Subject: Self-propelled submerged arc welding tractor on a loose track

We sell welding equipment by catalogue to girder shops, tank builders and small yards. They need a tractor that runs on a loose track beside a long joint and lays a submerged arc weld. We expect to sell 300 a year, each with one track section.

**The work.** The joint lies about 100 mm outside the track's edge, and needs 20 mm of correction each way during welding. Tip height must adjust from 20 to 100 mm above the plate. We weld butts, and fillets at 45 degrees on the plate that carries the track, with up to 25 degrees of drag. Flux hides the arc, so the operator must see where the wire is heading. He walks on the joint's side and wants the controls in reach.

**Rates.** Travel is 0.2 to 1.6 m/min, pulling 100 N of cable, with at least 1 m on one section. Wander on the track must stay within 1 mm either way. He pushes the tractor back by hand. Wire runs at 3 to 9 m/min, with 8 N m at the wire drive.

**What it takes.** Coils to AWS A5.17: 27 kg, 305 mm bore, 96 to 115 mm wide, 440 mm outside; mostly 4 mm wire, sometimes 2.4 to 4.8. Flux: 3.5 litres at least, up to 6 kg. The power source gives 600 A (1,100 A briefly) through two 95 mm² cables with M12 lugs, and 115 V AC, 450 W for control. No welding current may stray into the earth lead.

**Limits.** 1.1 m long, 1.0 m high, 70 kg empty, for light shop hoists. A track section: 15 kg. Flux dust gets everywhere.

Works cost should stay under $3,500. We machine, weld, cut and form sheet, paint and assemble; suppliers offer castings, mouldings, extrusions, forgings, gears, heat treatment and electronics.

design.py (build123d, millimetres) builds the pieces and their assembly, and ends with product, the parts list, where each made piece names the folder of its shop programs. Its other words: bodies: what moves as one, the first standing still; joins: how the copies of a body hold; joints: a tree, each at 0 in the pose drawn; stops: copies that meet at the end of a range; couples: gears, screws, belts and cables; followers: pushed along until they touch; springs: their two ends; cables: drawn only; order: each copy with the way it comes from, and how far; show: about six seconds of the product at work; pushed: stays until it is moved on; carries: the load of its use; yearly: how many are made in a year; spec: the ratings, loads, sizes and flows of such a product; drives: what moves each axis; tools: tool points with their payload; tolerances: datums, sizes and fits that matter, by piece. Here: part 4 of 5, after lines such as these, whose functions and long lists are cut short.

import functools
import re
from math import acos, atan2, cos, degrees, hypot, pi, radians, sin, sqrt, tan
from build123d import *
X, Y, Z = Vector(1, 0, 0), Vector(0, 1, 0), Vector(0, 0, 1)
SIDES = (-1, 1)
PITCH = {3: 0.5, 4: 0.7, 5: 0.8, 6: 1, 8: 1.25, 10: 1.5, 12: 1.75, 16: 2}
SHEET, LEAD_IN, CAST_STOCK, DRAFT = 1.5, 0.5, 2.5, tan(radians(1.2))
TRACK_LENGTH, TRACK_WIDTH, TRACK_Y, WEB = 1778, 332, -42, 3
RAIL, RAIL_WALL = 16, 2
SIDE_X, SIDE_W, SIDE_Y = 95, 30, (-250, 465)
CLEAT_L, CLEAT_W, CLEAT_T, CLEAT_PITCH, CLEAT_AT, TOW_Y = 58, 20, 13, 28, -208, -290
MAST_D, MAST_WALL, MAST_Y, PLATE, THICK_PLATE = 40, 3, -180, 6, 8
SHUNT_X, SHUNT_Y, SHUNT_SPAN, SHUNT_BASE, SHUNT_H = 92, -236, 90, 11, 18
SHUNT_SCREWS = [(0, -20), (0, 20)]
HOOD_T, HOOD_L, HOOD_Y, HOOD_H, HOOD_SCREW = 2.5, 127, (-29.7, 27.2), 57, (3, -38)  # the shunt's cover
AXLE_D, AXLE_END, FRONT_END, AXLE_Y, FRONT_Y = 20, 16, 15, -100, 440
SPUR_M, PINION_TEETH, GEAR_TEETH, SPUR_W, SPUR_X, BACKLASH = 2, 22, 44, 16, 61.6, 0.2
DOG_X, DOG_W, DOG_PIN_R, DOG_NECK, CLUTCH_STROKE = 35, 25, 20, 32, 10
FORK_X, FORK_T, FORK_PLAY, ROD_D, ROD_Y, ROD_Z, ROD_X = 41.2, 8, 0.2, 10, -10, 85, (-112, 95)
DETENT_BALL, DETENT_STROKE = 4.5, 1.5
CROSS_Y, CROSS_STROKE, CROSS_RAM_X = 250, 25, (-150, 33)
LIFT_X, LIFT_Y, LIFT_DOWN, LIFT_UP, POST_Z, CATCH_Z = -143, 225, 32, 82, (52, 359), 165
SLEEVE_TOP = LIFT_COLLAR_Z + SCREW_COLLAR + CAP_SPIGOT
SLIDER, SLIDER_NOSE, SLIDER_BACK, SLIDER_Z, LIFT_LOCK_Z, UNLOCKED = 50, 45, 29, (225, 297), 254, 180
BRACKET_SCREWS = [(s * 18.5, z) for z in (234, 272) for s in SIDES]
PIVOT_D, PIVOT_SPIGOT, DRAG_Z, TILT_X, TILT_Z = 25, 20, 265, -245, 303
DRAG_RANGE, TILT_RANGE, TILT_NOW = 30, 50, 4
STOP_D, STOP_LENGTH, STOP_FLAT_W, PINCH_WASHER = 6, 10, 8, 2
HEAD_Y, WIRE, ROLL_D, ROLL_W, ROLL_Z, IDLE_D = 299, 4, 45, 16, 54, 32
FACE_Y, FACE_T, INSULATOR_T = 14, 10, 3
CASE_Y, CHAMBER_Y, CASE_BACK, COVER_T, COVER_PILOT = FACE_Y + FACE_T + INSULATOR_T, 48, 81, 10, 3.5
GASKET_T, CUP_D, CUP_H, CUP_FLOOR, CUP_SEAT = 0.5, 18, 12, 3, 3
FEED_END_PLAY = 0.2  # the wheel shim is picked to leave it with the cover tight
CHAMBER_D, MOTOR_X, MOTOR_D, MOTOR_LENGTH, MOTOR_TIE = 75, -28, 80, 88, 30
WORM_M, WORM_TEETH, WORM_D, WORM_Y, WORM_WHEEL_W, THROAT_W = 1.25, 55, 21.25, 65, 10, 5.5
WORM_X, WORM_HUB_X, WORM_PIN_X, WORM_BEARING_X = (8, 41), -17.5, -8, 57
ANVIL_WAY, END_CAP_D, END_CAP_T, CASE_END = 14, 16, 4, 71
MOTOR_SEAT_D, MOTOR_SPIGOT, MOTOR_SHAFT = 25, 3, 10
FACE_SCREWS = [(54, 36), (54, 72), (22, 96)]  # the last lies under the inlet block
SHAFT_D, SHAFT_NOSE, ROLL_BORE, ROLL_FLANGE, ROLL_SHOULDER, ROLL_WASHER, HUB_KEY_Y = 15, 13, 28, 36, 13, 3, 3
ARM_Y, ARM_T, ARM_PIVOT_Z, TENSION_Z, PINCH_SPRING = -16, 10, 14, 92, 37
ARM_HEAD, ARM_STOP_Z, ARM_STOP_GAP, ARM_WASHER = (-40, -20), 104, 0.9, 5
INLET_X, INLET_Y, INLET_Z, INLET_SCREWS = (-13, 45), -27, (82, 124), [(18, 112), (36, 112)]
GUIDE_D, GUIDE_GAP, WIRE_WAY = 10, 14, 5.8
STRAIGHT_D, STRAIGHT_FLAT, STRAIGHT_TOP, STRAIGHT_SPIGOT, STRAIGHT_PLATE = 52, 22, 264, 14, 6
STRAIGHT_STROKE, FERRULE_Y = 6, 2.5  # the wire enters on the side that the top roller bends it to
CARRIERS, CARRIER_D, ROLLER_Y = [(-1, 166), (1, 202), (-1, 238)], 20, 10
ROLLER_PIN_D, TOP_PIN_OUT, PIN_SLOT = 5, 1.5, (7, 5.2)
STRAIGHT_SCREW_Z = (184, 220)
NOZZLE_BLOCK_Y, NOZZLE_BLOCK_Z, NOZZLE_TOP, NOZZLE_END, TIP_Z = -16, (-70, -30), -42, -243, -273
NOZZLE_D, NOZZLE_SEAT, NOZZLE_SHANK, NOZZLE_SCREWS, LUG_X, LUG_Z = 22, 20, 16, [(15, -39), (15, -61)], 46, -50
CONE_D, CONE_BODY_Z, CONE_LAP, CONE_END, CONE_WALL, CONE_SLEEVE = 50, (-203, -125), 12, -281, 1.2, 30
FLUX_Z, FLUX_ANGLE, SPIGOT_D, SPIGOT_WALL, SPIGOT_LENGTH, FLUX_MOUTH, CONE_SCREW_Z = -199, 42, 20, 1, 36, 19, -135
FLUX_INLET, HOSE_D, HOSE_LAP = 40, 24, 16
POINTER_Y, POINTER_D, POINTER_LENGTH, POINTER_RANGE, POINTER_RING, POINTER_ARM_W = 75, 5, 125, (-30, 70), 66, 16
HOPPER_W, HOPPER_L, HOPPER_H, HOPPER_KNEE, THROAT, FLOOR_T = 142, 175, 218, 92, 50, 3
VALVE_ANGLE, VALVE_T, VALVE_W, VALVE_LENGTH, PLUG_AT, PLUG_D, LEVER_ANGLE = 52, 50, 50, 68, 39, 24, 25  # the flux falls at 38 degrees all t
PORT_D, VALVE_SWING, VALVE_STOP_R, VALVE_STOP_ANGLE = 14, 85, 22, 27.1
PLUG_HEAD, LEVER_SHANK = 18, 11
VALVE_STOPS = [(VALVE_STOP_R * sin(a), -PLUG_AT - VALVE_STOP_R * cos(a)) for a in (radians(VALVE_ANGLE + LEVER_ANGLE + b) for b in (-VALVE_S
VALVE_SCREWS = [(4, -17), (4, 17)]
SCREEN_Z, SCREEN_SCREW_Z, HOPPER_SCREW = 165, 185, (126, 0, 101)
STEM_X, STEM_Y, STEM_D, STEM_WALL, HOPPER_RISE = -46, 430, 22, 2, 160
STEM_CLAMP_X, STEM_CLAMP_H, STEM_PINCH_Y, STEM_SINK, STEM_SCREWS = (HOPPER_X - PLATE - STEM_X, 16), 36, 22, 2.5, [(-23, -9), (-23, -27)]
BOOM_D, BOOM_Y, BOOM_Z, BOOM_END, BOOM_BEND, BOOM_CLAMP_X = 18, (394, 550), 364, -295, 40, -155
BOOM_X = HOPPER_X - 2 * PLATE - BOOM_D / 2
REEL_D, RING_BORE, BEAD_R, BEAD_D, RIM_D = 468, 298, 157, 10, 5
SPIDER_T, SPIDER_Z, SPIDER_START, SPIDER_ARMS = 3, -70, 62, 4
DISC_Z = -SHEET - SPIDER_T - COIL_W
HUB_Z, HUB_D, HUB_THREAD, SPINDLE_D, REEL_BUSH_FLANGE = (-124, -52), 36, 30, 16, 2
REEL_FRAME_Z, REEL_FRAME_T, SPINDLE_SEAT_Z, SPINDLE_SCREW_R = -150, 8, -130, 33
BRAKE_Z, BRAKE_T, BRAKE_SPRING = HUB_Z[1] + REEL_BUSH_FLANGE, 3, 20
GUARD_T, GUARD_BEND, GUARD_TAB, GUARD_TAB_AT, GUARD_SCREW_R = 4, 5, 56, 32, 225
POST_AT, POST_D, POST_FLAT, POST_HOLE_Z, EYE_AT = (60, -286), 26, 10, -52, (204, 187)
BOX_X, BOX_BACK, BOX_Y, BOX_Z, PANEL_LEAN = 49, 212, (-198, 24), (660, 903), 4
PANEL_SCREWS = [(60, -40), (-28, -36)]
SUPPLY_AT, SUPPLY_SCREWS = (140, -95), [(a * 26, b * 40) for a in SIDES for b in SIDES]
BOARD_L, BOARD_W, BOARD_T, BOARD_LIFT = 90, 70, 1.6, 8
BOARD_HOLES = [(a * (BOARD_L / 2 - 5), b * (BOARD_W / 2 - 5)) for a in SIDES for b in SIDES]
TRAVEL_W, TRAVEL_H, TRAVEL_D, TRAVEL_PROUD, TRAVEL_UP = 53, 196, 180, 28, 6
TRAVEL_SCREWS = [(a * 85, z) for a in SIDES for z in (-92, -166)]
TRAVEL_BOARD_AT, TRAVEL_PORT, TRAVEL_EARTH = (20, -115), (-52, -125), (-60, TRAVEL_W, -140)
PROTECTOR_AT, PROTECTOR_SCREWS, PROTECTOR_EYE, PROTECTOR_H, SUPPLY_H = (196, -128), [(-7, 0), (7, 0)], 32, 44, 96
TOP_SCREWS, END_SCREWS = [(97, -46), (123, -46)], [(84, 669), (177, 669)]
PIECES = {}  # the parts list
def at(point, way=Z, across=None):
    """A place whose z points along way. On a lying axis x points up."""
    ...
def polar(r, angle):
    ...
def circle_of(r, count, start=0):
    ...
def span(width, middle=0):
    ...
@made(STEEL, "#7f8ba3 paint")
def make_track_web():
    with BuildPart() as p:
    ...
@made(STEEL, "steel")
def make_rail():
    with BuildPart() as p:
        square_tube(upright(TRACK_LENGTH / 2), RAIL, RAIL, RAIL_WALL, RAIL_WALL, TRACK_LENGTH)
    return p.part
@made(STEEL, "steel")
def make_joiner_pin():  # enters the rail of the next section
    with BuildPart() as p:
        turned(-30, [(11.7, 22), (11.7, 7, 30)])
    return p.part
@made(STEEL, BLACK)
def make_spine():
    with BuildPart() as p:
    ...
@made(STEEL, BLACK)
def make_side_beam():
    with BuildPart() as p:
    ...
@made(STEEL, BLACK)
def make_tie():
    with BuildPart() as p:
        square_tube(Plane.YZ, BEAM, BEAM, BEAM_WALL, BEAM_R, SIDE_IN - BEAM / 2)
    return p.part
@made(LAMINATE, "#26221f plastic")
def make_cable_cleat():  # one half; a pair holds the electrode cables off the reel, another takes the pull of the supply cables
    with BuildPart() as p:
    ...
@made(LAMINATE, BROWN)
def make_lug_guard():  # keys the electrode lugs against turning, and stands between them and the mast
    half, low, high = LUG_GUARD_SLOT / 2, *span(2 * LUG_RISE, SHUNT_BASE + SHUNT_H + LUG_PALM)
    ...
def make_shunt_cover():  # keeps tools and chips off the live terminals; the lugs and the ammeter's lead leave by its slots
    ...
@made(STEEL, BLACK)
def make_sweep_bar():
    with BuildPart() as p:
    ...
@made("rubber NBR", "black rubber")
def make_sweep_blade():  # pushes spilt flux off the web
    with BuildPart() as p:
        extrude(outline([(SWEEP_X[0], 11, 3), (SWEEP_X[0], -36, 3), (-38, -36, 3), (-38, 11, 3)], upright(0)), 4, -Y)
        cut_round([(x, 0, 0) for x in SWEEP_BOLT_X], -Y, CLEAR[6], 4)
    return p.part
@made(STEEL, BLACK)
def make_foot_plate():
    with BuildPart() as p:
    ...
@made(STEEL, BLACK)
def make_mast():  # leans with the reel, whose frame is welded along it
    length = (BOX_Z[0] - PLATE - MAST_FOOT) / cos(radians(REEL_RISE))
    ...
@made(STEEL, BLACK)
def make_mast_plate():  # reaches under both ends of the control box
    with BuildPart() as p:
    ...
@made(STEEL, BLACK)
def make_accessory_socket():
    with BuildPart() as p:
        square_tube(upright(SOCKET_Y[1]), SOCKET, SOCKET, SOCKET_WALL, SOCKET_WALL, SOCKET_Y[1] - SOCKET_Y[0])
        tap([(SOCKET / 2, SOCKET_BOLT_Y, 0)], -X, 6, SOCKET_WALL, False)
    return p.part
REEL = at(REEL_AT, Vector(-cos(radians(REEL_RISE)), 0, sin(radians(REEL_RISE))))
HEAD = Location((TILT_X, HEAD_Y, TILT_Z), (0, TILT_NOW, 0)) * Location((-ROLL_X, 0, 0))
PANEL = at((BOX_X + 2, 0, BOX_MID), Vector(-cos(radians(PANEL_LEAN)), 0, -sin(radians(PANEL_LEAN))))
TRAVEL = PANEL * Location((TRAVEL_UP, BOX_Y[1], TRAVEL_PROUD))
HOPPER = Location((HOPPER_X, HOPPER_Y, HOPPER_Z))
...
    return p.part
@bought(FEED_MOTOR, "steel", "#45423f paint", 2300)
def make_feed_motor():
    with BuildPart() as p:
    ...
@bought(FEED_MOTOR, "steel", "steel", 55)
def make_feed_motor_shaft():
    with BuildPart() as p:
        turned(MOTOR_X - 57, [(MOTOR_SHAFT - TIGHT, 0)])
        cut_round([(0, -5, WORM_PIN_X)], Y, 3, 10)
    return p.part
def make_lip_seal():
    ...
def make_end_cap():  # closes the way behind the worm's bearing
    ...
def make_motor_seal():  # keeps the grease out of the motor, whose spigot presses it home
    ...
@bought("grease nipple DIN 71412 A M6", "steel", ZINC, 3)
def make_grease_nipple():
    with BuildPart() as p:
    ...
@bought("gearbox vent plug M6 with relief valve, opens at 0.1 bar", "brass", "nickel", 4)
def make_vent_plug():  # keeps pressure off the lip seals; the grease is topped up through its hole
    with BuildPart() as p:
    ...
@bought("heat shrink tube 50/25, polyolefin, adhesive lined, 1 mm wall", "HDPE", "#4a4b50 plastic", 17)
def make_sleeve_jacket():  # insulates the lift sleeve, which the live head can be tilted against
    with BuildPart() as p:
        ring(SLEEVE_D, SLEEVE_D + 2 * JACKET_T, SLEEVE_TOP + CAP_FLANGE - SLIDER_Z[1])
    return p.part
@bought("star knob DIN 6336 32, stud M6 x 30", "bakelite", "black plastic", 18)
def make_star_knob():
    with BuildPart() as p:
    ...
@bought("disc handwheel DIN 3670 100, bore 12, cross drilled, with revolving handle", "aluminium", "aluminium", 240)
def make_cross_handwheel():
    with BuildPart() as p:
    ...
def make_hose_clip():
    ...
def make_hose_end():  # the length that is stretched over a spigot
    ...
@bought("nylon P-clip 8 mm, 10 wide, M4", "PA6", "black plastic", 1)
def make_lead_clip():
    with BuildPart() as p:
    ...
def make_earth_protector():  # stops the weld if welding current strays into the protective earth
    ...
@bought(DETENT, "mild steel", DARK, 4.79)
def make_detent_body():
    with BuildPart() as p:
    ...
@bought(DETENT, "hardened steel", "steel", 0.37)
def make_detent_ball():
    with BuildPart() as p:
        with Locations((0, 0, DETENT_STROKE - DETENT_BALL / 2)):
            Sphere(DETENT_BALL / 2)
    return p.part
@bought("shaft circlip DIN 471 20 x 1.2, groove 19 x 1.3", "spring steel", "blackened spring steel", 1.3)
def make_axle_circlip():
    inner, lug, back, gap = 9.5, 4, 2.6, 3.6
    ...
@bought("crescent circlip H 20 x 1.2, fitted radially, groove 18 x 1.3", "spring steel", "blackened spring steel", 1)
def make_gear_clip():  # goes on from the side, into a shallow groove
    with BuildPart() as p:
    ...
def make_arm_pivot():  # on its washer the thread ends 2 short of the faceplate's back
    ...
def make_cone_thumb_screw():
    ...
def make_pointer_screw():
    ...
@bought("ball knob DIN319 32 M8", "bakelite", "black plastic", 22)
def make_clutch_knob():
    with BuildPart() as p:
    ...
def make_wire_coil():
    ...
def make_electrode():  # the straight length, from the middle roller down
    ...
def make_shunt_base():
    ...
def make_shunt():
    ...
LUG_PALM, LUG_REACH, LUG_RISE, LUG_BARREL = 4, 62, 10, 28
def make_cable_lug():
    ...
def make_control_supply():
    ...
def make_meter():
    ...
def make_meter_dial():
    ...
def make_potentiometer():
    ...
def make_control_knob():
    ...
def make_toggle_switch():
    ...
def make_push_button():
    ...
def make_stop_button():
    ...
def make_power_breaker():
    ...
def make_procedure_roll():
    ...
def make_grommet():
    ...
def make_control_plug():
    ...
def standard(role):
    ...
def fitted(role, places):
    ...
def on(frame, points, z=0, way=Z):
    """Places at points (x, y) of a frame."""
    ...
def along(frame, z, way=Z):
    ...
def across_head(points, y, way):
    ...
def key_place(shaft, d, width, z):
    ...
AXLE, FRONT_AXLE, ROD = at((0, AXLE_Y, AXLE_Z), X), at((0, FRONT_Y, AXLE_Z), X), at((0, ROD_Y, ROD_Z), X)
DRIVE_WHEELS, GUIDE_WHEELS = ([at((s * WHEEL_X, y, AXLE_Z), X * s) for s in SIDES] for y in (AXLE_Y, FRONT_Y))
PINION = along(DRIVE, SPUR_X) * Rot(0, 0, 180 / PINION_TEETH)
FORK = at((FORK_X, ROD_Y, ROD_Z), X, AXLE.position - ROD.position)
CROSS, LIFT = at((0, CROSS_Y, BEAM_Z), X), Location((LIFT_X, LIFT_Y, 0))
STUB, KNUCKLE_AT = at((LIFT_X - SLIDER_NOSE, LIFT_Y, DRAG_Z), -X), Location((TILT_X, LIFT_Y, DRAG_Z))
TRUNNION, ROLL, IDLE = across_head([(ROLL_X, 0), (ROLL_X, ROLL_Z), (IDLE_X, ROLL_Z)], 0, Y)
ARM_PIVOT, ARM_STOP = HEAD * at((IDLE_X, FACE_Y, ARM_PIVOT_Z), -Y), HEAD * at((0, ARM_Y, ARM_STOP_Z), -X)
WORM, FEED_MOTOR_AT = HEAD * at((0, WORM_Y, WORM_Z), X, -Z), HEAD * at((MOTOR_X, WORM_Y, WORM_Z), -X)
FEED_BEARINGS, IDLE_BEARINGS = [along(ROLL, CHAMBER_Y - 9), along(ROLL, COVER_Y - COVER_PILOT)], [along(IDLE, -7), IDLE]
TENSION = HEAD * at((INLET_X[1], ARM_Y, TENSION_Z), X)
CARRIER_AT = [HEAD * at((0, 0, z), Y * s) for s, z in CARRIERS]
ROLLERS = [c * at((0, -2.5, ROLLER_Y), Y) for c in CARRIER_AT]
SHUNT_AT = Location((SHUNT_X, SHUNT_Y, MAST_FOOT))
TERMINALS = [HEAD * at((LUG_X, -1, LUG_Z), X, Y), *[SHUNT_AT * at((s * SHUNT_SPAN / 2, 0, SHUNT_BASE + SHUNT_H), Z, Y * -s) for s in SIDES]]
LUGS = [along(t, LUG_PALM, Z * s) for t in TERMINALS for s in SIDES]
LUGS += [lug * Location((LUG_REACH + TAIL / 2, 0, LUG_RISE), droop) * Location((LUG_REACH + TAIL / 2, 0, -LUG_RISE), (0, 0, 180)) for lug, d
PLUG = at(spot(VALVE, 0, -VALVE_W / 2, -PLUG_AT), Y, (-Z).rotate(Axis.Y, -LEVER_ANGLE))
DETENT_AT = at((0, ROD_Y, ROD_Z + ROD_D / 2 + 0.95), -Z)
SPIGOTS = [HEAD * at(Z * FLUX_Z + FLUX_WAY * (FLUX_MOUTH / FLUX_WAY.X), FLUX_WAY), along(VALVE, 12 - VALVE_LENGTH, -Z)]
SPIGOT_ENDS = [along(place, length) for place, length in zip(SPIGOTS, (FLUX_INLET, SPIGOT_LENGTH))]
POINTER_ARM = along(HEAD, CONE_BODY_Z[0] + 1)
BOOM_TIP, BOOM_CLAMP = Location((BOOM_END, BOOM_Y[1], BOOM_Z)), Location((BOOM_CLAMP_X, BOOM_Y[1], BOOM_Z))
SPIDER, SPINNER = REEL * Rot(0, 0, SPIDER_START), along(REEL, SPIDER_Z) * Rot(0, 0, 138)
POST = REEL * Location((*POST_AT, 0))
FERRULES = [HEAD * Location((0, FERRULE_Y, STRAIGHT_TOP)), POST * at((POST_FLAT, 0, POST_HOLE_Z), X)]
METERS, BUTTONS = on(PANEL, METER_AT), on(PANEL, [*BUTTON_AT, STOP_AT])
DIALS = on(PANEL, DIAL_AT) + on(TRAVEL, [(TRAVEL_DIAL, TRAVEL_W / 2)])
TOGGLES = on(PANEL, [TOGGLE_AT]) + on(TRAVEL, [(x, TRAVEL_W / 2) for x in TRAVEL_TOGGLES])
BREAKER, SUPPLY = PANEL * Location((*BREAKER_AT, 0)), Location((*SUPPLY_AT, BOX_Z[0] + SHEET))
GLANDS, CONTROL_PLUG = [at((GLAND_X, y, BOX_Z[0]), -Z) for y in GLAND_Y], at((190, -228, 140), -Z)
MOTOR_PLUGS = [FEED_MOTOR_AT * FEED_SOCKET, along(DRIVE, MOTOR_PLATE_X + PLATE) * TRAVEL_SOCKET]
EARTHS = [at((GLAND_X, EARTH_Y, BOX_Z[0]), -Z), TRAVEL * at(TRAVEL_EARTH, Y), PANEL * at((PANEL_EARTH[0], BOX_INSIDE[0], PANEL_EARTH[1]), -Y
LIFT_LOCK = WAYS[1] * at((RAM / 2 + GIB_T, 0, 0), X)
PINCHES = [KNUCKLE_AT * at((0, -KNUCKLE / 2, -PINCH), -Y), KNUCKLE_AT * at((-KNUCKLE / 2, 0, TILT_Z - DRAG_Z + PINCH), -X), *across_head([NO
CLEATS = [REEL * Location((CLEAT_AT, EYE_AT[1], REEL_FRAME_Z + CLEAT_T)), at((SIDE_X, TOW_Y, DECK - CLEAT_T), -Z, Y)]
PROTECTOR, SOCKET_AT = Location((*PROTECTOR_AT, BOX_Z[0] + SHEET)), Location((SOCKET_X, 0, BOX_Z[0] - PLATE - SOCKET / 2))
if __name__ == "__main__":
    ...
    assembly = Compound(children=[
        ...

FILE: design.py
        *fitted("Motor tie screw", on(FEED_MOTOR_AT, [(s * MOTOR_TIE, 0) for s in SIDES], MOTOR_LENGTH - 6)),  # Motor tie screw
        WORM * make_worm(),  # Worm-1
        along(WORM, WORM_PIN_X, Y) * standard("Worm pin"),  # Worm pin-1
        along(WORM, WORM_BEARING_X) * standard("Worm bearing inner"),  # Worm bearing inner-1
        along(WORM, WORM_BEARING_X) * standard("Worm bearing outer"),  # Worm bearing outer-1
        along(WORM, MOTOR_X + MOTOR_SPIGOT) * make_motor_seal(),  # Motor seal-1
        along(WORM, CASE_END) * make_end_cap(),  # End cap-1
        ROLL * make_feed_shaft(),  # Feed shaft-1
        along(ROLL, WORM_Y) * make_worm_wheel(),  # Worm wheel-1
        key_place(ROLL, SHAFT_D, 5, WHEEL_KEY_Y) * standard("Worm wheel key"),  # Worm wheel key-1
        along(FEED_BEARINGS[1], -FEED_END_PLAY, -Z) * standard("Wheel shim"),  # Wheel shim-1
        *fitted("Feed bearing inner", FEED_BEARINGS),  # Feed bearing inner
        *fitted("Feed bearing outer", FEED_BEARINGS),  # Feed bearing outer
        along(ROLL, CASE_Y) * make_lip_seal(),  # Lip seal-1
        HEAD * Location((0, FACE_Y + FACE_T, 0)) * make_face_insulator(),  # Face insulator-1
        HEAD * Location((0, FACE_Y, 0)) * make_faceplate(),  # Faceplate-1
        *[place * make_screw_sleeve() for place in across_head(FACE_SCREWS, FACE_Y, -Y)],  # Screw sleeve
        *fitted("Faceplate washer", across_head(FACE_SCREWS, FACE_Y - CUP_FLOOR, -Y)),  # Faceplate washer
        *fitted("Faceplate screw", across_head(FACE_SCREWS, FACE_Y - CUP_FLOOR - 1.6, -Y)),  # Faceplate screw
        ROLL * make_roll_sleeve(),  # Roll sleeve-1
        key_place(ROLL, SHAFT_NOSE, 5, HUB_KEY_Y) * standard("Hub key"),  # Hub key-1
        key_place(ROLL * Rot(0, 0, 180), ROLL_BORE, 5, 0) * standard("Roll key"),  # Roll key-1
        ROLL * Rot(0, 0, 180) * make_drive_roll(),  # Drive roll-1
        along(ROLL, -ROLL_W / 2, -Z) * make_roll_washer(),  # Roll washer-1
        along(ROLL, -ROLL_W / 2 - ROLL_WASHER, -Z) * standard("Roll nut"),  # Roll nut-1
        HEAD * Location((0, ARM_Y, 0)) * make_idle_arm(),  # Idle arm-1
        IDLE * make_idle_roll(),  # Idle roll-1
        IDLE * make_idle_pin(),  # Idle pin-1
        along(IDLE, ARM_Y + ARM_T / 2) * standard("Idle spacer"),  # Idle spacer-1
        *fitted("Idle bearing inner", IDLE_BEARINGS),  # Idle bearing inner
        *fitted("Idle bearing outer", IDLE_BEARINGS),  # Idle bearing outer
        ARM_PIVOT * standard("Arm washer"),  # Arm washer-1
        along(ARM_PIVOT, ARM_WASHER) * make_arm_pivot(),  # Arm pivot-1
        along(ARM_PIVOT, ARM_WASHER) * standard("Arm spacer"),  # Arm spacer-1
        along(ARM_STOP, ARM_STOP_GAP + 35 - INLET_X[0]) * standard("Arm stop screw"),  # Arm stop screw-1
        along(ARM_STOP, -ARM_HEAD[0]) * standard("Arm stop nut"),  # Arm stop nut-1
        TENSION * make_pinch_spring(),  # Pinch spring-1
        along(TENSION, PINCH_SPRING) * standard("Tension washer"),  # Tension washer-1
        along(TENSION, PINCH_SPRING + 2.5) * standard("Tension screw"),  # Tension screw-1
        HEAD * make_inlet_block(),  # Inlet block-1
        *fitted("Inlet screw", across_head(INLET_SCREWS, INLET_Y, -Y)),  # Inlet screw
        *fitted("Inlet set screw", [HEAD * at((0, -r - 16, z), -Y) for r, z in ((4.88, GUIDE_SET_Z), (8.95, SPIGOT_SET_Z))]),  # Inlet set screw
        along(HEAD, ROLL_Z + GUIDE_GAP) * make_ingoing_guide(),  # Ingoing guide-1
        along(HEAD, ROLL_Z - GUIDE_GAP, -Z) * make_outgoing_guide(),  # Outgoing guide-1
        HEAD * make_straightener_body(),  # Straightener body-1
        *[place * make_roller_carrier() for place in CARRIER_AT],  # Roller carrier
        *fitted("Roller inner", ROLLERS),  # Roller inner
        *fitted("Roller outer", ROLLERS),  # Roller outer
        *fitted("Roller pin", [along(r, -5.5) for r in ROLLERS[:2]]),  # Roller pin
        CARRIER_AT[2] * at((0, -CARRIER_D / 2 - TOP_PIN_OUT, ROLLER_Y), Y) * standard("Top roller pin"),  # Top roller pin-1
        *[HEAD * at((0, s * STRAIGHT_FLAT, 0), Y * s) * make_straightener_plate() for s in SIDES],  # Straightener plate
        *fitted("Plate screw", [HEAD * at((0, s * (STRAIGHT_FLAT + STRAIGHT_PLATE), z), Y * s) for s in SIDES for z in STRAIGHT_SCREW_Z]),  # Plate screw
        along(CARRIER_AT[2], STRAIGHT_FLAT) * make_straightener_knob(),  # Straightener knob-1
        FERRULES[0] * make_ferrule(),  # Ferrule-1
        FERRULES[1] * make_post_ferrule(),  # Post ferrule-1
        along(FERRULES[1], -2 * POST_FLAT, -Z) * standard("Ferrule nut"),  # Ferrule nut-1
        HEAD * make_nozzle_block(),  # Nozzle block-1
        *fitted("Nozzle block screw", across_head(NOZZLE_SCREWS, NOZZLE_BLOCK_Y, -Y)),  # Nozzle block screw
        HEAD * at((0, -14.88, OUTGOING_SET_Z), -Y) * standard("Guide set screw"),  # Guide set screw-1
        along(PINCHES[2], PINCH_WASHER) * standard("Nozzle pinch bolt"),  # Nozzle pinch bolt-1
        HEAD * make_nozzle(),  # Nozzle-1
        along(HEAD, NOZZLE_END) * make_contact_tip(),  # Contact tip-1
        HEAD * make_electrode(),  # Electrode-1
        along(HEAD, CONE_BODY_Z[1]) * make_cone_insulator(),  # Cone insulator-1
        HEAD * make_cone_body(),  # Cone body-1
        along(HEAD, CONE_END) * make_flux_cone(),  # Flux cone-1
        HEAD * at((0, 0.05 - CONE_SLEEVE / 2, CONE_SCREW_Z), -Y) * make_cone_thumb_screw(),  # Cone thumb screw-1
        POINTER_ARM * make_pointer_arm(),  # Pointer arm-1
        HEAD * Location((0, POINTER_Y, CONE_END)) * make_seam_pointer(),  # Seam pointer-1
        *[POINTER_ARM * at((x, y, THICK_PLATE / 2), way) * make_pointer_screw() for x, y, way in ((0, -POINTER_SEAT / 2, -Y), (-POINTER_D / 2, POINTER_Y, -X))],  # Pointer screw
        SPIGOTS[0] * make_flux_inlet(),  # Flux inlet-1
        SPIGOTS[1] * make_hose_spigot(),  # Hose spigot-1
        *[place * make_hose_end() for place in SPIGOT_ENDS],  # Hose end
        *[along(place, -HOSE_LAP / 2) * Rot(0, 0, 90 * s) * make_hose_clip() for s, place in zip(SIDES, SPIGOT_ENDS)],  # Hose clip
        HOPPER * make_hopper_corner(),  # Hopper corner-1
        HOPPER * make_hopper_side(),  # Hopper side-1
        HOPPER * make_hopper_front(),  # Hopper front-1
        THROAT_AT * make_hopper_floor(),  # Hopper floor-1
        along(LIFT, DRAG_Z) * make_hopper_bracket(),  # Hopper bracket-1
        STEM * make_hopper_stem(),  # Hopper stem-1
        STEM * make_hopper_clamp(),  # Hopper clamp-1
        along(STEM, STEM_PIN_Z, X) * standard("Stem pin"),  # Stem pin-1
        *fitted("Bracket screw", [LIFT * at((SLIDER_BACK + PLATE, *q), X) for q in BRACKET_SCREWS] + [STEM * at((STEM_CLAMP_X[0] - PLATE, *q), -X) for q in STEM_SCREWS]),  # Bracket screw
        HOPPER * Location((HOPPER_W / 2, HOPPER_L / 2, SCREEN_Z)) * make_flux_screen(),  # Flux screen-1
        *fitted("Sheet screw", [HOPPER * at((x, HOPPER_L / 2, SCREEN_SCREW_Z), X * s) for s, x in zip(SIDES, (0, HOPPER_W))]),  # Sheet screw
        VALVE * make_valve_body(),  # Valve body-1
        *fitted("Valve screw", on(THROAT_AT, VALVE_SCREWS, FLOOR_T)),  # Valve screw
        PLUG * make_valve_plug(),  # Valve plug-1
        along(PLUG, 6.35) * standard("Valve ring"),  # Valve ring-1
        *fitted("Valve stop pin", [VALVE * at((x, 11 - VALVE_W / 2, z), -Y) for x, z in VALVE_STOPS]),  # Valve stop pin
        PLUG * at((15, 0, -PLUG_HEAD / 2), X) * make_valve_lever(),  # Valve lever-1

        Location((BOOM_X, BOOM_Y[1], BOOM_Z)) * make_accessory_boom(),  # Accessory boom-1
        BOOM_TIP * make_boom_end(),  # Boom end-1
        BOOM_TIP * at((-THICK_PLATE, BOOM_BOLT_Y, 0), -X) * standard("Boom bolt"),  # Boom bolt-1
        BOOM_CLAMP * make_boom_clamp(),  # Boom clamp-1
        REEL * make_spindle_insulator(),  # Spindle insulator-1
        *fitted("Insulator screw", on(REEL, [*circle_of(SPINDLE_SCREW_R, 4, 45), POST_AT], REEL_FRAME_Z - REEL_FRAME_T, -Z)),  # Insulator screw
        REEL * make_reel_spindle(),  # Reel spindle-1
        along(REEL, REEL_FRAME_Z - REEL_FRAME_T, -Z) * standard("Spindle washer"),  # Spindle washer-1
        along(REEL, REEL_FRAME_Z - REEL_FRAME_T - 3, -Z) * standard("Spindle nut"),  # Spindle nut-1
        REEL * make_reel_hub(),  # Reel hub-1
        *fitted("Reel bush", [along(REEL, HUB_Z[0]), along(REEL, HUB_Z[1], -Z)]),  # Reel bush
        along(REEL, DISC_Z) * make_reel_disc(),  # Reel disc-1
        *[along(SPIDER, DISC_Z) * Rot(0, 0, 360 * k / SPIDER_ARMS) * make_reel_rib() for k in range(SPIDER_ARMS)],  # Reel rib
        along(REEL, DISC_Z) * make_wire_coil(),  # Wire coil-1
        REEL * make_reel_ring(),  # Reel ring-1
        along(REEL, BEAD_D / 2) * make_ring_bead(),  # Ring bead-1
        *[along(REEL, z) * make_rim_wire() for z in (RIM_D / 2, DISC_Z - SHEET - RIM_D / 2)],  # Rim wire
        SPIDER * make_reel_spider(),  # Reel spider-1
        SPINNER * make_spinner_nut(),  # Spinner nut-1
        along(SPINNER, 8) * Rot(90, 0, 0) * make_spinner_handle(),  # Spinner handle-1
        along(REEL, BRAKE_Z) * make_fibre_washer(),  # Fibre washer-1
        along(REEL, BRAKE_Z + BRAKE_T) * make_brake_spring(),  # Brake spring-1
        along(REEL, BRAKE_Z + BRAKE_T + BRAKE_SPRING) * standard("Brake washer"),  # Brake washer-1
        along(REEL, BRAKE_Z + BRAKE_T + BRAKE_SPRING + 2.5) * standard("Brake nut"),  # Brake nut-1
        REEL * make_reel_guard(),  # Reel guard-1
        *fitted("Reel guard screw", on(REEL, guard_screws(), REEL_FRAME_Z + GUARD_T)),  # Reel guard screw
        POST * make_conduit_post(),  # Conduit post-1
        SHUNT_AT * make_shunt_base(),  # Shunt base-1
        along(SHUNT_AT, SHUNT_BASE) * make_shunt(),  # Shunt-1
        *fitted("Shunt screw", on(SHUNT_AT, SHUNT_SCREWS, SHUNT_BASE)),  # Shunt screw
        SHUNT_AT * make_shunt_cover(),  # Shunt cover-1
        SHUNT_AT * Location((*HOOD_SCREW, HOOD_T)) * standard("Shunt cover screw"),  # Shunt cover screw-1
        *[place * make_cable_lug() for place in LUGS],  # Cable lug
        *fitted("Lug washer", [along(t, 2 * LUG_PALM) for t in TERMINALS]),  # Lug washer
        *fitted("Lug bolt", [along(t, 2 * LUG_PALM + 3) for t in TERMINALS]),  # Lug bolt
        Location((0, 0, 0)) * make_box_wrapper(),  # Box wrapper-1
        Location((0, BOX_Y[0], 0)) * make_box_rear_end(),  # Box rear end-1
        Location((0, BOX_INSIDE[1], 0)) * make_box_front_end(),  # Box front end-1
        at((143, BOX_Y[0], 792), -Y) * make_rating_plate(),  # Rating plate-1
        PANEL * make_control_panel(),  # Control panel-1
        *fitted("Sheet screw", [PANEL * at((x, y, z), Y * s) for s, y in zip(SIDES, BOX_Y) for x, z in PANEL_SCREWS]),  # Sheet screw
        *fitted("Sheet screw", [*[at((*q, BOX_Z[1])) for q in TOP_SCREWS], *[at((x, BOX_Y[0], z), -Y) for x, z in END_SCREWS], HOPPER * at(HOPPER_SCREW, -Y)]),  # Sheet screw
        PROTECTOR * make_earth_protector(),  # Earth protector-1
        *fitted("Protector screw", on(PROTECTOR, PROTECTOR_SCREWS, -SHEET, -Z)),  # Protector screw
        SUPPLY * make_control_supply(),  # Control supply-1
        *fitted("Supply screw", on(SUPPLY, SUPPLY_SCREWS, -SHEET - PLATE, -Z)),  # Supply screw
        *fitted("Earth stud", EARTHS[:2]),  # Earth stud
        along(EARTHS[2], 0, -Z) * standard("Panel earth stud"),  # Panel earth stud-1
        *fitted("Earth washer", [along(place, -SHEET, -Z) for place in EARTHS]),  # Earth washer
        *fitted("Earth nut", [along(place, -SHEET - 0.7, -Z) for place in EARTHS]),  # Earth nut
        *fitted("Gland", GLANDS),  # Gland
        *fitted("Gland nut", [along(g, -SHEET, -Z) for g in GLANDS]),  # Gland nut
        BOARDS[0] * make_logic_board(),  # Logic board-1
        BOARDS[1] * make_speed_board(),  # Speed board-1
        BOARDS[2] * make_travel_board(),  # Travel board-1
        *fitted("Board standoff", [q for b in BOARDS for q in on(b, BOARD_HOLES, -BOARD_LIFT)]),  # Board standoff
        *fitted("Board screw", [q for b in BOARDS for q in on(b, BOARD_HOLES, BOARD_T)]),  # Board screw
        *[place * make_meter() for place in METERS],  # Meter
        *[place * make_meter_dial() for place in METERS],  # Meter dial
        *fitted("Meter nut", [q for m in METERS for q in on(m, [(s * 32, s * 28) for s in SIDES], -SHEET, -Z)]),  # Meter nut
        *[place * make_potentiometer() for place in DIALS],  # Potentiometer
        *[place * make_control_knob() for place in DIALS],  # Control knob
        *fitted("Potentiometer nut", DIALS),  # Potentiometer nut
        *[place * make_toggle_switch() for place in TOGGLES],  # Toggle switch
        *fitted("Toggle nut", TOGGLES),  # Toggle nut
        *[place * make_push_button() for place in BUTTONS[:2]],  # Push button
        BUTTONS[2] * make_stop_button(),  # Stop button-1
        *fitted("Button nut", BUTTONS),  # Button nut
        BREAKER * make_power_breaker(),  # Power breaker-1
        along(BREAKER, -SHEET, -Z) * standard("Breaker nut"),  # Breaker nut-1
        TRAVEL * make_travel_case(),  # Travel case-1
        TRAVEL * make_travel_panel(),  # Travel panel-1
        *fitted("Clinch nut", [TRAVEL * at((x, -SHEET, z), -Y) for x, z in TRAVEL_SCREWS]),  # Clinch nut
        *fitted("Travel box spacer", [TRAVEL * at((x, SHEET, z), Y) for x, z in TRAVEL_SCREWS]),  # Travel box spacer
        *fitted("Travel box screw", [TRAVEL * at((x, TRAVEL_W, z), Y) for x, z in TRAVEL_SCREWS]),  # Travel box screw
        TRAVEL * at((TRAVEL_PORT[0], SHEET, TRAVEL_PORT[1]), Y) * make_grommet(),  # Grommet-1
        at((12, BOX_Y[1] + 6, BOX_Z[1] + 13.5), Vector(*polar(1, 170))) * make_procedure_roll(),  # Procedure roll-1
        *[place * make_motor_plug() for place in MOTOR_PLUGS],  # Motor plug
        CONTROL_PLUG * make_control_plug(),  # Control plug-1
    ])

# ---- Order of assembly; each step also names the body that its copies move with

BODIES = {"track": []}
U, W, N, UP = heading(HEAD, X), heading(HEAD, Z), heading(REEL, Z), heading(REEL, X)
FRONT = heading(PANEL, Z)


def each(name, count, first=1):
    return [f"{name}-{k}" for k in range(first, first + count)]


def put(body, copies, way=None, travel=60, **more):
    copies = [copies] if isinstance(copies, str) else copies
    for owner, copy in zip(body if isinstance(body, tuple) else [body] * len(copies), copies):
        if owner:
            BODIES.setdefault(owner, []).append(copy)
    return {"put": copies, **({"from": list(way), "travel": travel} if way else {}), **more}


def group(name, steps, way=None, travel=60, **more):
    return [{"group": name, "steps": steps}, put(None, "@" + name, way, travel, **more)]


def bearing(role, k, inner, outer, way, travel=60):
    return put((inner, outer), [f"{role} inner-{k}", f"{role} outer-{k}"], way, travel)


def shaft_end(body, k, way, travel=20):
    return [put(body, f"End washer-{k}", way, travel), put(body, f"End screw-{k}", way, travel)]


def bearing_block_steps(k, way):
    housing = [put("carriage", f"Bearing block-{k}"), bearing("Axle bearing", k, "axle", "carriage", way)]
    return [*group(f"bearing block {k}", housing, way, 160), put("carriage", each("Block screw", 4, 4 * k - 3), way)]


def drive_wheel_steps(k, way):
    wheel = [put("axle", f"Drive wheel-{k}"), put("axle", f"Guide flange-{k}", -way), put("axle", each("Flange screw", 3, 3 * k - 2), -way)]
    shim = [put("axle", "Axle shim-1", way, 160)] if k == 1 else []
    return [
        put("carriage", each("Block pin", 2, 2 * k - 1), way),
        *shim, put("axle", f"Axle circlip-{k}", way, 160), put("axle", f"Wheel key-{k}", Z, 20), *group(f"drive wheel {k}", wheel, way), *shaft_end("axle", k, way),
    ]


def guide_wheel_steps(k, way):
    body = f"guide wheel {k}"
    wheel = [put(body, f"Guide wheel-{k}"), bearing("Wheel bearing", 2 * k - 1, "carriage", body, -way), bearing("Wheel bearing", 2 * k, "carriage", body, way)]
    return [*group(body, wheel, way), *shaft_end("carriage", k + 2, way)]


def carrier_steps(k):
    body, pin = ("carrier", "Top roller pin-1") if k == 3 else ("head", f"Roller pin-{k}")
    steps = [put(body, f"Roller carrier-{k}"), bearing("Roller", k, body, f"roller {k}", W, 25), put(body, pin, U, 25)]
    return group(f"carrier {k}", steps, Y * CARRIERS[k - 1][0], 30)


def earth_steps(k, way):
    return [put("carriage", f"Earth {part}-{k}", way) for part in ("washer", "nut")]


def cleat_steps(k):
    return [put("carriage", copy, heading(CLEATS[k - 1], Z)) for copy in (*each("Cable cleat", 2, 2 * k - 1), f"Large washer-{k + 2}", f"Cleat screw-{k}")]


def dial_steps(k):
    return [put("carriage", f"Potentiometer-{k}", -FRONT, 20), put("carriage", f"Potentiometer nut-{k}", FRONT), put(f"dial {k}", f"Control knob-{k}", FRONT)]


TRACK_STEPS = [put("track", "Track web-1"), put("track", each("Rail", 2), Z), put("track", each("Joiner pin", 2), Y)]
CARRIAGE_STEPS = [
    put("carriage", "Spine-1"), put("carriage", "Sweep bar-1", -Z), put("carriage", each("Tie", 2), X), put("carriage", "Side beam-1", X),
    put("carriage", "Motor plate-1", Z), put("carriage", "Foot plate-1", Z), put("carriage", "Mast-1", Z), put("carriage", "Mast plate-1", Z),
    put("carriage", "Accessory socket-1", -X), put("carriage", "Socket bolt-1", X, 20), put("carriage", "Reel frame-1", N), put("carriage", "Eye boss-1", N), put("carriage", "Eye rib-1", Y), put("carriage", "Eye boss-2", -N),
    put("carriage", "Front axle-1", X, 300), put("carriage", "Axle gusset-1", -Z), *cleat_steps(1), *cleat_steps(2),
    put("carriage", "Lead clip-1", Z), put("carriage", "Clip screw-1", Z), put("carriage", "Lug guard-1", Z, 30), put("carriage", each("Lug guard screw", 2), -Z),
    put("carriage", each("Sweep bolt", 2), Y), put("carriage", "Sweep blade-1", -Y), put("carriage", each("Large washer", 2), -Y), put("carriage", each("Sweep nut", 2), -Y),
    put("gear", "Axle gear-1", -Z, 100),
    *group("clutch", [put("dog", "Clutch dog-1"), put("dog", each("Dog pin", 2), X), put("shifter", "Clutch fork-1", heading(FORK, -X)), put("shifter", "Stop sleeve-1", -X)], path=[[0.5 - CLUTCH_STROKE, 0, 0], [0, 0, -100]]),
    *group("axle", [put("axle", "Drive axle-1"), put("axle", "Dog key-1", Z)], -X, 220), put("axle", "Gear clip-1", Z),
    put("shifter", "Clutch rod-1", -X, 140), put("shifter", "Fork set screw-1", heading(FORK, -Y)), put("shifter", "Clutch knob-1", -X),
    put(("carriage", "detent"), ["Detent body-1", "Detent ball-1"], Z),
    put(("carriage", "pinion"), ["Travel motor-1", "Travel motor shaft-1"], X), put("carriage", each("Travel motor screw", 4), -X), put("pinion", "Pinion-1", -X), put("pinion", "Pinion set screw-1", heading(PINION, X)),
    put("carriage", each("Guard spacer", 2), -X), put("carriage", "Drive guard-1", Z, 80), put("carriage", each("Drive guard screw", 2), -X),
    *bearing_block_steps(1, -X), *bearing_block_steps(2, X), *drive_wheel_steps(1, -X), *drive_wheel_steps(2, X),
    *guide_wheel_steps(1, -X), *guide_wheel_steps(2, X),
]
SLIDE_STEPS = [
    put("carriage", "Screw bush-1", -X, 20), put("carriage", "Screw bush-2", X), put("carriage", "Cross guide-1", Y), put("carriage", each("Guide bolt", 2), -X, 80), put("carriage", each("Guide nut", 2), X, 25),
    put("cross screw", "Cross screw-1", -X, 200), put("cross screw", "Cross handwheel-1", X), put("cross screw", "Handwheel pin-1", Z),
    put("carriage", "Gib-1", -X, 80), put("carriage", each("Gib screw", 4), Y), put("carriage", "Grease nipple-1", Z),
    *group("lift column", [
        put("cross", "Cross ram-1"), put("cross", "Lift post-1", -Y), put("cross", "Slide nut-1", X), put("cross", "Slide nut-2", Z),
        put("lift screw", "Lift screw-1", Z, 130), *shaft_end("lift screw", 6, -Z, 230), put("cross", "Catch bolt-1", -Y), put("cross", "Catch nut-1", Y)], -X, 120),
    *shaft_end("cross screw", 5, -X, 170),
    *group("slider", [
        put("lift", "Lift slider-1"), put("lift", "Drag stub-1", -X), put("lift", "Pivot pin-1", -Y), put("lift", "Lift sleeve-1", Z), put("lift", "Lift cap-1", Z),
        put("lift", "Sleeve jacket-1", Z, 140), put("lift", "Sleeve screw-1", -Y), put("lift", "Sleeve screw-2", Y), put("lift", "Gib-2", -Z), put("lift", each("Gib screw", 4, 5), X)], Z, 240),
    put("lift screw", "Handwheel-1", Z), put("lift screw", "Handwheel pin-2", -X),
    *group("knuckle", [put("knuckle", "Knuckle-1"), *[put("knuckle", f"Pinch {part}-{k}", way) for k, way in ((1, -Y), (2, -X)) for part in ("washer", "bolt")]], -X, 70),
    put("knuckle", "Tilt stop screw-1", Y), put("lift", "Pivot cap-1", -X),
]
HEAD_STEPS = [
    put("head", "Gear case-1"), put("head", "Trunnion-1", -Y), put("head", "Pivot pin-2", U),
    bearing("Feed bearing", 1, "roll", "head", Y), bearing("Worm bearing", 1, "worm", "head", -U, 110),
    *group("feed shaft", [put("roll", "Feed shaft-1"), put("roll", "Worm wheel key-1", W), put("roll", "Worm wheel-1", Y), put("roll", "Wheel shim-1", Y)], Y, 110),
    *group("feed motor", [put(("head", "worm"), ["Feed motor-1", "Feed motor shaft-1"]), put("head", "Motor seal-1", U), put("worm", "Worm-1", U), put("worm", "Worm pin-1", Y)],
           -U, 100, lead=WORM_LEAD, at=list(WORM.position)),
    put("head", each("Motor tie screw", 2), -U, 120), put("head", "End cap-1", U, 20), put("head", "Cover gasket-1", Y),
    *group("cover", [put("head", "Case cover-1"), bearing("Feed bearing", 2, "roll", "head", -Y)], Y), put("head", each("Cover screw", 4), Y), put("head", "Vent plug-1", Y), put("head", "Lip seal-1", -Y),
    put("head", "Face insulator-1", -Y, 130), put("head", "Faceplate-1", -Y, 130), put("head", each("Screw sleeve", 3), -Y), put("head", each("Faceplate washer", 3), -Y), put("head", each("Faceplate screw", 3), -Y),
    put("roll", "Hub key-1", W, 8), *group("roll", [put("roll", "Roll sleeve-1"), put("roll", "Roll key-1", -W), put("roll", "Drive roll-1", -Y)], -Y),
    put("roll", "Roll washer-1", -Y), put("roll", "Roll nut-1", -Y),
    put("head", "Inlet block-1", -Y), put("head", each("Inlet screw", 2), -Y), put("head", "Ingoing guide-1", W, 70),
    *group("straightener", [
        put("head", "Straightener body-1"), *carrier_steps(1), *carrier_steps(2), *carrier_steps(3),
        put("head", "Straightener plate-1", -Y), put("head", each("Plate screw", 2), -Y), put("head", "Straightener plate-2", Y), put("head", each("Plate screw", 2, 3), Y),
        put("straightener knob", "Straightener knob-1", -Y), put("head", "Ferrule-1", W)], W),
    put("head", each("Inlet set screw", 2), -Y), put("head", "Arm washer-1", -Y), put("head", "Arm spacer-1", -Y),
    *group("idle arm", [
        put("idle roll", "Idle roll-1"), bearing("Idle bearing", 1, "idle arm", "idle roll", -Y), bearing("Idle bearing", 2, "idle arm", "idle roll", Y),
        put("idle arm", "Idle pin-1", Y), put("idle arm", "Idle spacer-1", -Y), put("idle arm", "Idle arm-1", -Y),
        *group("arm stop", [put("idle arm", "Arm stop screw-1"), put("idle arm", "Arm stop nut-1", U)], -U)], -Y),
    put("head", "Arm pivot-1", -Y), put("head", "Pinch spring-1", U), put("idle arm", "Tension washer-1", U), put("idle arm", "Tension screw-1", U, 120),
    put("head", "Nozzle block-1", -Y), put("head", each("Nozzle block screw", 2), -Y), put("head", "Outgoing guide-1", -W, 120), put("head", "Guide set screw-1", -Y),
    *group("nozzle", [put("head", "Nozzle-1"), put("head", "Cone insulator-1", W, 125), put("head", "Contact tip-1", -W)], -W),
    put("head", "Pinch washer-3", -Y), put("head", "Nozzle pinch bolt-1", -Y),
    *group("flux cone", [
        put("head", "Cone body-1"), put("head", "Flux cone-1", -W), *[put("head", copy, heading(HEAD, FLUX_WAY)) for copy in ("Flux inlet-1", "Hose end-1", "Hose clip-1")],
        put("head", "Pointer arm-1", -W, 100), put("head", "Pointer screw-1", -Y), put("pointer", "Seam pointer-1", -W), put("head", "Pointer screw-2", -U)], -W, 170),
    put("head", "Cone thumb screw-1", -Y), put("head", "Cable lug-1", U), put("head", "Cable lug-2", U), put("head", "Lug washer-1", U), put("head", "Lug bolt-1", U),
]
BRACKET_STEPS = [
    put("lift", "Hopper bracket-1"), put("lift", "Accessory boom-1", -X),
    put("lift", "Boom clamp-1", -X, 180), put("lift", "Pinch bolt-3", Z), put("lift", "Boom end-1", -X), put("lift", "Boom bolt-1", -X),
]
HOPPER_STEPS = [
    put("hopper", "Hopper corner-1"), put("hopper", "Hopper side-1", X), put("hopper", "Hopper front-1", Y), put("hopper", "Hopper floor-1", -Z), put("hopper", "Hopper stem-1", -Z),
    *group("valve", [
        put("hopper", "Valve body-1"), put("hopper", each("Valve stop pin", 2), -Y), *[put("hopper", copy, heading(VALVE, -Z)) for copy in ("Hose spigot-1", "Hose end-2", "Hose clip-2")],
        *group("plug", [put("valve", "Valve plug-1"), put("valve", "Valve ring-1", Y), put("valve", "Valve lever-1", heading(PLUG, X))], -Y, 70), put("valve", "Pivot washer-2", Y), put("valve", "End screw-8", Y)], -Z),
    put("hopper", each("Valve screw", 2), Z, 240), put("hopper", "Flux screen-1", Z), put("hopper", "Sheet screw-1", -X), put("hopper", "Sheet screw-2", X), put("hopper", "Sheet screw-11", -Y),
    put("lift", "Hopper clamp-1", -Z, 220), put("hopper", "Stem pin-1", X),
]
REEL_STEPS = [
    *group("spindle", [put("carriage", "Spindle insulator-1"), put("carriage", "Reel spindle-1", N), put("carriage", "Spindle washer-1", -N), put("carriage", "Spindle nut-1", -N)], N),
    put("carriage", "Conduit post-1", N), put("carriage", each("Insulator screw", 5), -N, 40), put("carriage", "Post ferrule-1", UP, 40), put("carriage", "Ferrule nut-1", -UP, 20),
    put("carriage", "Reel guard-1", N), put("carriage", each("Reel guard screw", 4), N),
    *group("reel", [
        put("reel", "Reel disc-1"), put("reel", "Reel hub-1", N), put("reel", each("Reel rib", 4), N, 120), put("reel", "Rim wire-2", -N),
        put("reel", "Reel bush-1", -N), put("reel", "Reel bush-2", N)], N, 140),
    put("carriage", "Fibre washer-1", N), put("carriage", "Brake spring-1", N), put("carriage", "Brake washer-1", N), put("carriage", "Brake nut-1", N), put("reel", "Wire coil-1", N, 140),
    *group("ring", [put("reel", "Reel ring-1"), put("reel", ["Ring bead-1", "Rim wire-1"], N), put("reel", "Reel spider-1", -N)], N, 90),
    *group("spinner", [put("reel", "Spinner nut-1"), put("reel", "Spinner handle-1", heading(SPINNER, X))], N, 90),
]
PANEL_STEPS = [
    put("carriage", "Control panel-1"), put("carriage", "Panel earth stud-1", -Y), *earth_steps(3, Y),
    *[put("carriage", [f"Meter-{k}", f"Meter dial-{k}"], FRONT) for k in (1, 2)], put("carriage", each("Meter nut", 4), -FRONT),
    *dial_steps(1), *dial_steps(2), put("carriage", ["Toggle switch-1", *each("Push button", 2), "Stop button-1"], -FRONT), put("carriage", ["Toggle nut-1", *each("Button nut", 3)], FRONT),
    put("carriage", "Power breaker-1", FRONT), put("carriage", "Breaker nut-1", -FRONT),
]
BOX_STEPS = [
    *group("box", [
        put("carriage", "Box wrapper-1"), put("carriage", "Box rear end-1", -Y), put("carriage", "Box front end-1", Y), put("carriage", each("Clinch nut", 4), -Y, 20),
        put("carriage", "Earth stud-1", -Z), *earth_steps(1, Z), put("carriage", "Earth protector-1", Z), put("carriage", each("Protector screw", 2), -Z),
        put("carriage", each("Sheet screw", 2, 7), Z), put("carriage", each("Sheet screw", 2, 9), -Y),
        put("carriage", each("Board standoff", 8), X), put("carriage", "Rating plate-1", -Y), put("carriage", each("Gland", 4), -Z), put("carriage", each("Gland nut", 4), Z, 20)], Z),
    put("carriage", ["Logic board-1", "Speed board-1"], -X), put("carriage", each("Board screw", 8), -X), put("carriage", "Control supply-1", -X, 150), put("carriage", each("Supply screw", 4), -Z, 25),
    *group("panel", PANEL_STEPS, FRONT), put("carriage", each("Sheet screw", 2, 3), -Y), put("carriage", each("Sheet screw", 2, 5), Y),
    put("carriage", "Travel case-1", Y), put("carriage", "Grommet-1", Y, 20), put("carriage", each("Travel box spacer", 4), Y),
    *group("travel panel", [
        put("carriage", "Travel panel-1"), put("carriage", each("Board standoff", 4, 9), Y), *dial_steps(3), put("carriage", each("Toggle switch", 3, 2), -FRONT, 30), put("carriage", each("Toggle nut", 3, 2), FRONT),
        put("carriage", "Earth stud-2", Y), *earth_steps(2, -Y), put("carriage", "Travel board-1", -Y), put("carriage", each("Board screw", 4, 9), -Y)], Y, 70),
    put("carriage", each("Travel box screw", 4), Y, 80),
    put("carriage", ["Shunt base-1", "Shunt-1"], -Y), put("carriage", each("Shunt screw", 2), Z, 30), put("carriage", ["Cable lug-3", "Cable lug-5"], Z, 30), put("carriage", ["Cable lug-4", "Cable lug-6"], Z, 30),
    put("carriage", each("Lug washer", 2, 2), Z, 30), put("carriage", each("Lug bolt", 2, 2), Z, 30), put("carriage", "Shunt cover-1", Z, 70), put("carriage", "Shunt cover screw-1", Z, 30), put("carriage", [*each("Cable lug", 2, 7), "Control plug-1"], X),
    *[put(body, f"Motor plug-{k}", heading(MOTOR_PLUGS[k - 1], Z), 20) for k, body in enumerate(("head", "carriage"), 1)],
]


def joined(how, first, *others):
    return [[first, other, how] for other in others]


def joint(name, kind, on_body, moves, frame, limits=None, way=Z, **more):
    return {"name": name, "type": kind, "on": on_body, "moves": moves, "at": list(frame.position), "axis": list(heading(frame, way)), **({"range": list(limits)} if limits else {}), **more}


def via(body, point, way, frame=Location()):
    return [body, list(spot(frame, *point)), list(heading(frame, Vector(way)).normalized())]


def cable(d, *through, finish="black rubber"):
    return {"d": d, "finish": finish, "through": list(through)}


def from_lug(body, k, sign=1):
    return [via(body, (x, 0, LUG_RISE), X * sign, LUGS[k - 1]) for x in (LUG_REACH, LUG_REACH + 6)][::sign]


def on_spigot(body, k, sign=1):
    return [via(body, (0, 0, z), Z * sign, SPIGOT_ENDS[k - 1]) for z in (0, 6)][::sign]


def in_cleat(side):
    return [via("carriage", (side * CLEAT_PITCH / 2, y, 0), Y, CLEATS[0]) for y in span(CLEAT_W)]


def jumper(first, second):
    """A loop of wire between two neighbouring toggle switches."""
    a, b = spot(first, 0, 0, -40), spot(second, 0, 0, -40)
    return cable(3, behind(first, 22, -1), via("carriage", (a + b) / 2, b - a), behind(second, 22))


def gland(k):
    return via("carriage", (0, 0, 24), Z, GLANDS[k - 1])


def into_box(k):
    return via("carriage", (0, 0, -7), -Z, GLANDS[k - 1])


def on_board(k, x, y, sign=-1, z=BOARD_T):
    return via("carriage", (x, y, z), Z * sign, BOARDS[k])


def board_link(d, first, second):
    """A loop of cable from the logic board to the speed board beside it."""
    a, b = spot(BOARDS[0], *first, 30), spot(BOARDS[1], *second, 30)
    return cable(d, on_board(0, *first, 1), via("carriage", (a + b) / 2, b - a), on_board(1, *second))


def behind(place, depth, sign=1):
    return via("carriage", (0, 0, -depth), Z * sign, place)


def in_grommet(dx, dz):
    return via("carriage", (TRAVEL_PORT[0] + dx, 0, TRAVEL_PORT[1] + dz), Y, TRAVEL)


def on_supply(y, sign=1):
    return via("carriage", (0, y, SUPPLY_H), Z * sign, SUPPLY)


BLOCKS_ON = ["Spine", "Side beam"]
END_SCREWS_IN = ["Drive axle"] * 2 + ["Front axle"] * 2 + ["Cross screw", "Lift screw", "Trunnion", "Valve plug"]

product = {
    "name": "Track-guided submerged arc welding tractor",
    "yearly": 300,

    "pieces": PIECES,
    "order": [
        *TRACK_STEPS, *group("carriage", CARRIAGE_STEPS, Z), *SLIDE_STEPS, *group("head", HEAD_STEPS, Y),
        put("head", "Pivot washer-1", -Y), put("head", "End screw-7", -Y), put("knuckle", "Tilt stop screw-2", -X),
        *group("bracket", BRACKET_STEPS, X, 30), put("lift", each("Bracket screw", 4), X, 30), put("lift lock", "Star knob-1", X),
        *group("hopper", HOPPER_STEPS, X, 70), put("lift", each("Bracket screw", 2, 5), -X, 30), put("lift", "Star knob-2", -X),
        *BOX_STEPS, *REEL_STEPS, put("head", "Electrode-1", in_place="threaded"), put("carriage", "Procedure roll-1", Z),
    ],
    "bodies": BODIES,
    "joins": [
        *joined("weld", "Track web-1", *each("Rail", 2)), *[[f"Rail-{k}", f"Joiner pin-{k}", "weld"] for k in (1, 2)],
        *joined("weld", "Spine-1", "Sweep bar-1", *each("Tie", 2)), *joined("weld", "Side beam-1", *each("Tie", 2), "Motor plate-1", "Foot plate-1", "Front axle-1"),
        *joined("weld", "Mast-1", "Foot plate-1", "Mast plate-1"), *joined("weld", "Reel frame-1", "Mast-1", "Tie-2", "Eye rib-1", *each("Eye boss", 2)),
        *joined("weld", "Eye rib-1", "Tie-2"), *joined("weld", "Axle gusset-1", "Front axle-1", "Side beam-1"), *joined("weld", "Mast plate-1", "Accessory socket-1"),
        *joined("weld", "Clutch fork-1", "Stop sleeve-1"), *joined("weld", "Cross ram-1", "Lift post-1"),
        *joined("solder", "Cross ram-1", "Slide nut-1"), *joined("solder", "Lift post-1", "Slide nut-2"), *joined("solder", "Lift sleeve-1", "Lift cap-1"),  # silver brazed by torch
        *joined("weld", "Hopper corner-1", "Hopper side-1", "Hopper front-1", "Hopper floor-1"), *joined("weld", "Hopper stem-1", "Hopper front-1", "Hopper floor-1"), *joined("weld", "Hopper bracket-1", "Accessory boom-1"),
        *joined("weld", "Hopper side-1", "Hopper front-1", "Hopper floor-1"), *joined("weld", "Hopper front-1", "Hopper floor-1"), *joined("weld", "Accessory boom-1", "Boom end-1"),
        *joined("weld", "Reel disc-1", "Reel hub-1", "Rim wire-2", *each("Reel rib", 4)), *joined("weld", "Reel hub-1", *each("Reel rib", 4)),
        *joined("weld", "Reel ring-1", "Ring bead-1", "Rim wire-1", "Reel spider-1"), *joined("weld", "Box wrapper-1", "Box rear end-1", "Box front end-1"),
        *joined("solder", "Cone body-1", "Flux cone-1", "Flux inlet-1"),  # silver brazed by torch
        *joined("glue", "Valve body-1", "Hose spigot-1"), *joined("glue", "Box rear end-1", "Rating plate-1"), *joined("rests", "Procedure roll-1", "Box wrapper-1"),
        *joined("clamp", "Boom clamp-1", "Accessory boom-1"), *joined("snap", "Drive axle-1", *each("Axle circlip", 2), "Gear clip-1"), *joined("press", "Valve body-1", *each("Valve stop pin", 2)),
        *[[f"{shaft}-1", f"End screw-{k}", "glue"] for k, shaft in enumerate(END_SCREWS_IN, 1)], *joined("glue", "Clutch fork-1", "Fork set screw-1"),  # thread locker, which a key undoes
        *joined("glue", "Cross guide-1", *each("Gib screw", 4)), *joined("glue", "Lift slider-1", *each("Gib screw", 4, 5)), *joined("glue", "Pinion-1", "Pinion set screw-1"),
        *joined("glue", "Faceplate-1", "Arm pivot-1"), *joined("glue", "Spine-1", "Detent body-1"),  # thread locker too
        *joined("press", "Clutch dog-1", *each("Dog pin", 2)), *joined("press", "Hopper stem-1", "Stem pin-1"), *joined("press", "Drive axle-1", *each("Axle bearing inner", 2), "Dog key-1"),
        *[[f"Bearing block-{k}", f"Axle bearing outer-{k}", "press"] for k in (1, 2)], *[[f"Guide wheel-{(k + 1) // 2}", f"Wheel bearing outer-{k}", "press"] for k in range(1, 5)],
        *[[f"Bearing block-{(k + 1) // 2}", f"Block pin-{k}", "press"] for k in range(1, 5)], *[[f"{BLOCKS_ON[(k - 1) // 2]}-1", f"Block pin-{k}", "press"] for k in range(1, 5)],
        *joined("press", "Side beam-1", *each("Screw bush", 2)), *joined("press", "Reel hub-1", *each("Reel bush", 2)), *joined("weld", "Spinner nut-1", "Spinner handle-1"),
        *joined("press", "Handwheel pin-1", "Cross handwheel-1", "Cross screw-1"), *joined("press", "Handwheel pin-2", "Handwheel-1", "Lift screw-1"),
        *joined("press", "Drag stub-1", "Lift slider-1", "Pivot pin-1"), *joined("press", "Trunnion-1", "Gear case-1", "Pivot pin-2"),
        *joined("press", "Gear case-1", "Feed bearing outer-1", "Worm bearing outer-1", "Motor seal-1", "Lip seal-1", "End cap-1"), *joined("press", "Case cover-1", "Feed bearing outer-2"),
        *joined("press", "Feed shaft-1", *each("Feed bearing inner", 2)), *joined("press", "Worm-1", "Worm bearing inner-1"), *joined("press", "Worm pin-1", "Worm-1", "Feed motor shaft-1"),
        *joined("press", "Idle roll-1", *each("Idle bearing outer", 2)), *joined("press", "Idle arm-1", "Idle pin-1"), *joined("press", "Nozzle-1", "Cone insulator-1"),
        *joined("press", "Straightener body-1", *each("Roller carrier", 2)), *[[f"Roller carrier-{k}", f"Roller pin-{k}", "press"] for k in (1, 2)], *joined("press", "Roller carrier-3", "Top roller pin-1"),
        *joined("press", "Box wrapper-1", *each("Board standoff", 8)), *joined("press", "Travel panel-1", *each("Board standoff", 4, 9)), *joined("press", "Box front end-1", *each("Clinch nut", 4)),
        *joined("press", "Control panel-1", "Panel earth stud-1"), *joined("press", "Valve plug-1", "Valve lever-1"),
        *joined("press", "Lift sleeve-1", "Sleeve jacket-1"),  # shrunk on
        *joined("press", "Flux inlet-1", "Hose end-1"), *joined("press", "Hose spigot-1", "Hose end-2"), *[[f"Hose clip-{k}", f"Hose end-{k}", "clamp"] for k in (1, 2)],
    ],
    "tolerances": {"together": [["Bearing block", beam] for beam in BLOCKS_ON]},  # the dowel holes are reamed through block and frame once the screws are tight and the axle turns freely
    "joints": [
        joint("travel", "slide", "track", "carriage", Location((0, AXLE_Y, WEB + RAIL)), (-815, 395), Y, lifts_off=True),  # on one section; each further one adds its length
        joint("drive axle", "hinge", "carriage", "axle", AXLE), joint("pinion", "hinge", "carriage", "pinion", PINION),
        joint("gear play", "hinge", "axle", "gear", along(AXLE, SPUR_X), (-0.25, 0.25)),  # with the clutch out the axle turns freely in the gear
        *[joint(f"guide wheel {k}", "hinge", "carriage", f"guide wheel {k}", at(w.position, X)) for k, w in enumerate(GUIDE_WHEELS, 1)],
        joint("clutch", "slide", "carriage", "shifter", ROD, (0, CLUTCH_STROKE + FORK_PLAY), -Z, holds_by=["Detent ball-1", "Clutch rod-1"]),
        joint("dog", "slide", "axle", "dog", along(AXLE, DOG_X), (0, CLUTCH_STROKE), -Z),
        joint("detent", "slide", "carriage", "detent", DETENT_AT, (0, DETENT_STROKE), -Z),
        joint("cross seam", "slide", "carriage", "cross", CROSS, (-CROSS_STROKE, CROSS_STROKE)), joint("cross handwheel", "hinge", "carriage", "cross screw", along(CROSS, SIDE_X)),
        joint("lift", "slide", "cross", "lift", along(LIFT, DRAG_Z), (-LIFT_DOWN, LIFT_UP), after={"lift lock": UNLOCKED}),
        joint("lift handwheel", "hinge", "lift", "lift screw", along(LIFT, SLEEVE_TOP), after={"lift lock": UNLOCKED}),
        joint("lift lock", "screw", "lift", "lift lock", LIFT_LOCK, (0, UNLOCKED), pitch=PITCH[6]),  # it can be screwed right out
        joint("drag tilt", "hinge", "lift", "knuckle", KNUCKLE_AT, (-DRAG_RANGE, DRAG_RANGE), X, holds_by=["Knuckle-1", "Drag stub-1"], after={"pointer": POINTER_RANGE[1]}),
        joint("side tilt", "hinge", "knuckle", "head", along(TRUNNION, LIFT_Y - HEAD_Y), (-TILT_RANGE - TILT_NOW, TILT_RANGE - TILT_NOW), holds_by=["Knuckle-1", "Trunnion-1"]),
        joint("wire feed", "hinge", "head", "roll", along(ROLL, WORM_Y)), joint("worm", "hinge", "head", "worm", WORM),
        joint("idle arm", "hinge", "head", "idle arm", along(ARM_PIVOT, FACE_Y - ARM_Y), (0, 2)),  # from 4 mm wire; on 2.4 mm it closes 2.3 degrees more
        joint("idle roll", "hinge", "idle arm", "idle roll", IDLE),  # the wire turns it, the rollers and the reel
        joint("straightener", "screw", "head", "straightener knob", along(CARRIER_AT[2], STRAIGHT_FLAT), (0, 360 * STRAIGHT_STROKE / PITCH[8]), -Z, pitch=PITCH[8]),
        joint("top roller", "slide", "head", "carrier", along(CARRIER_AT[2], ROLLER_Y), (0, STRAIGHT_STROKE), -Z),
        *[joint(f"roller {k}", "hinge", "carrier" if k == 3 else "head", f"roller {k}", r) for k, r in enumerate(ROLLERS, 1)],
        joint("pointer", "slide", "head", "pointer", POINTER_ARM * Location((0, POINTER_Y, 0)), POINTER_RANGE, holds_by=["Pointer screw-2", "Seam pointer-1"], comes_out=True),
        joint("hopper", "slide", "lift", "hopper", STEM, (0, HOPPER_RISE), holds_by=["Hopper clamp-1", "Hopper stem-1"]),
        joint("flux valve", "hinge", "hopper", "valve", along(PLUG, VALVE_W / 2), (0, VALVE_SWING), -Z, holds_by=["Valve ring-1", "Valve body-1"]),

        joint("reel", "hinge", "carriage", "reel", along(REEL, sum(HUB_Z) / 2), holds_by=["Fibre washer-1", "Reel bush-2"]),
        *[joint(name, "hinge", "carriage", f"dial {k}", DIALS[k - 1], (-150, 150), holds_by=[f"Potentiometer-{k}", f"Control knob-{k}"]) for k, name in enumerate(("current dial", "voltage dial", "travel dial"), 1)],
    ],
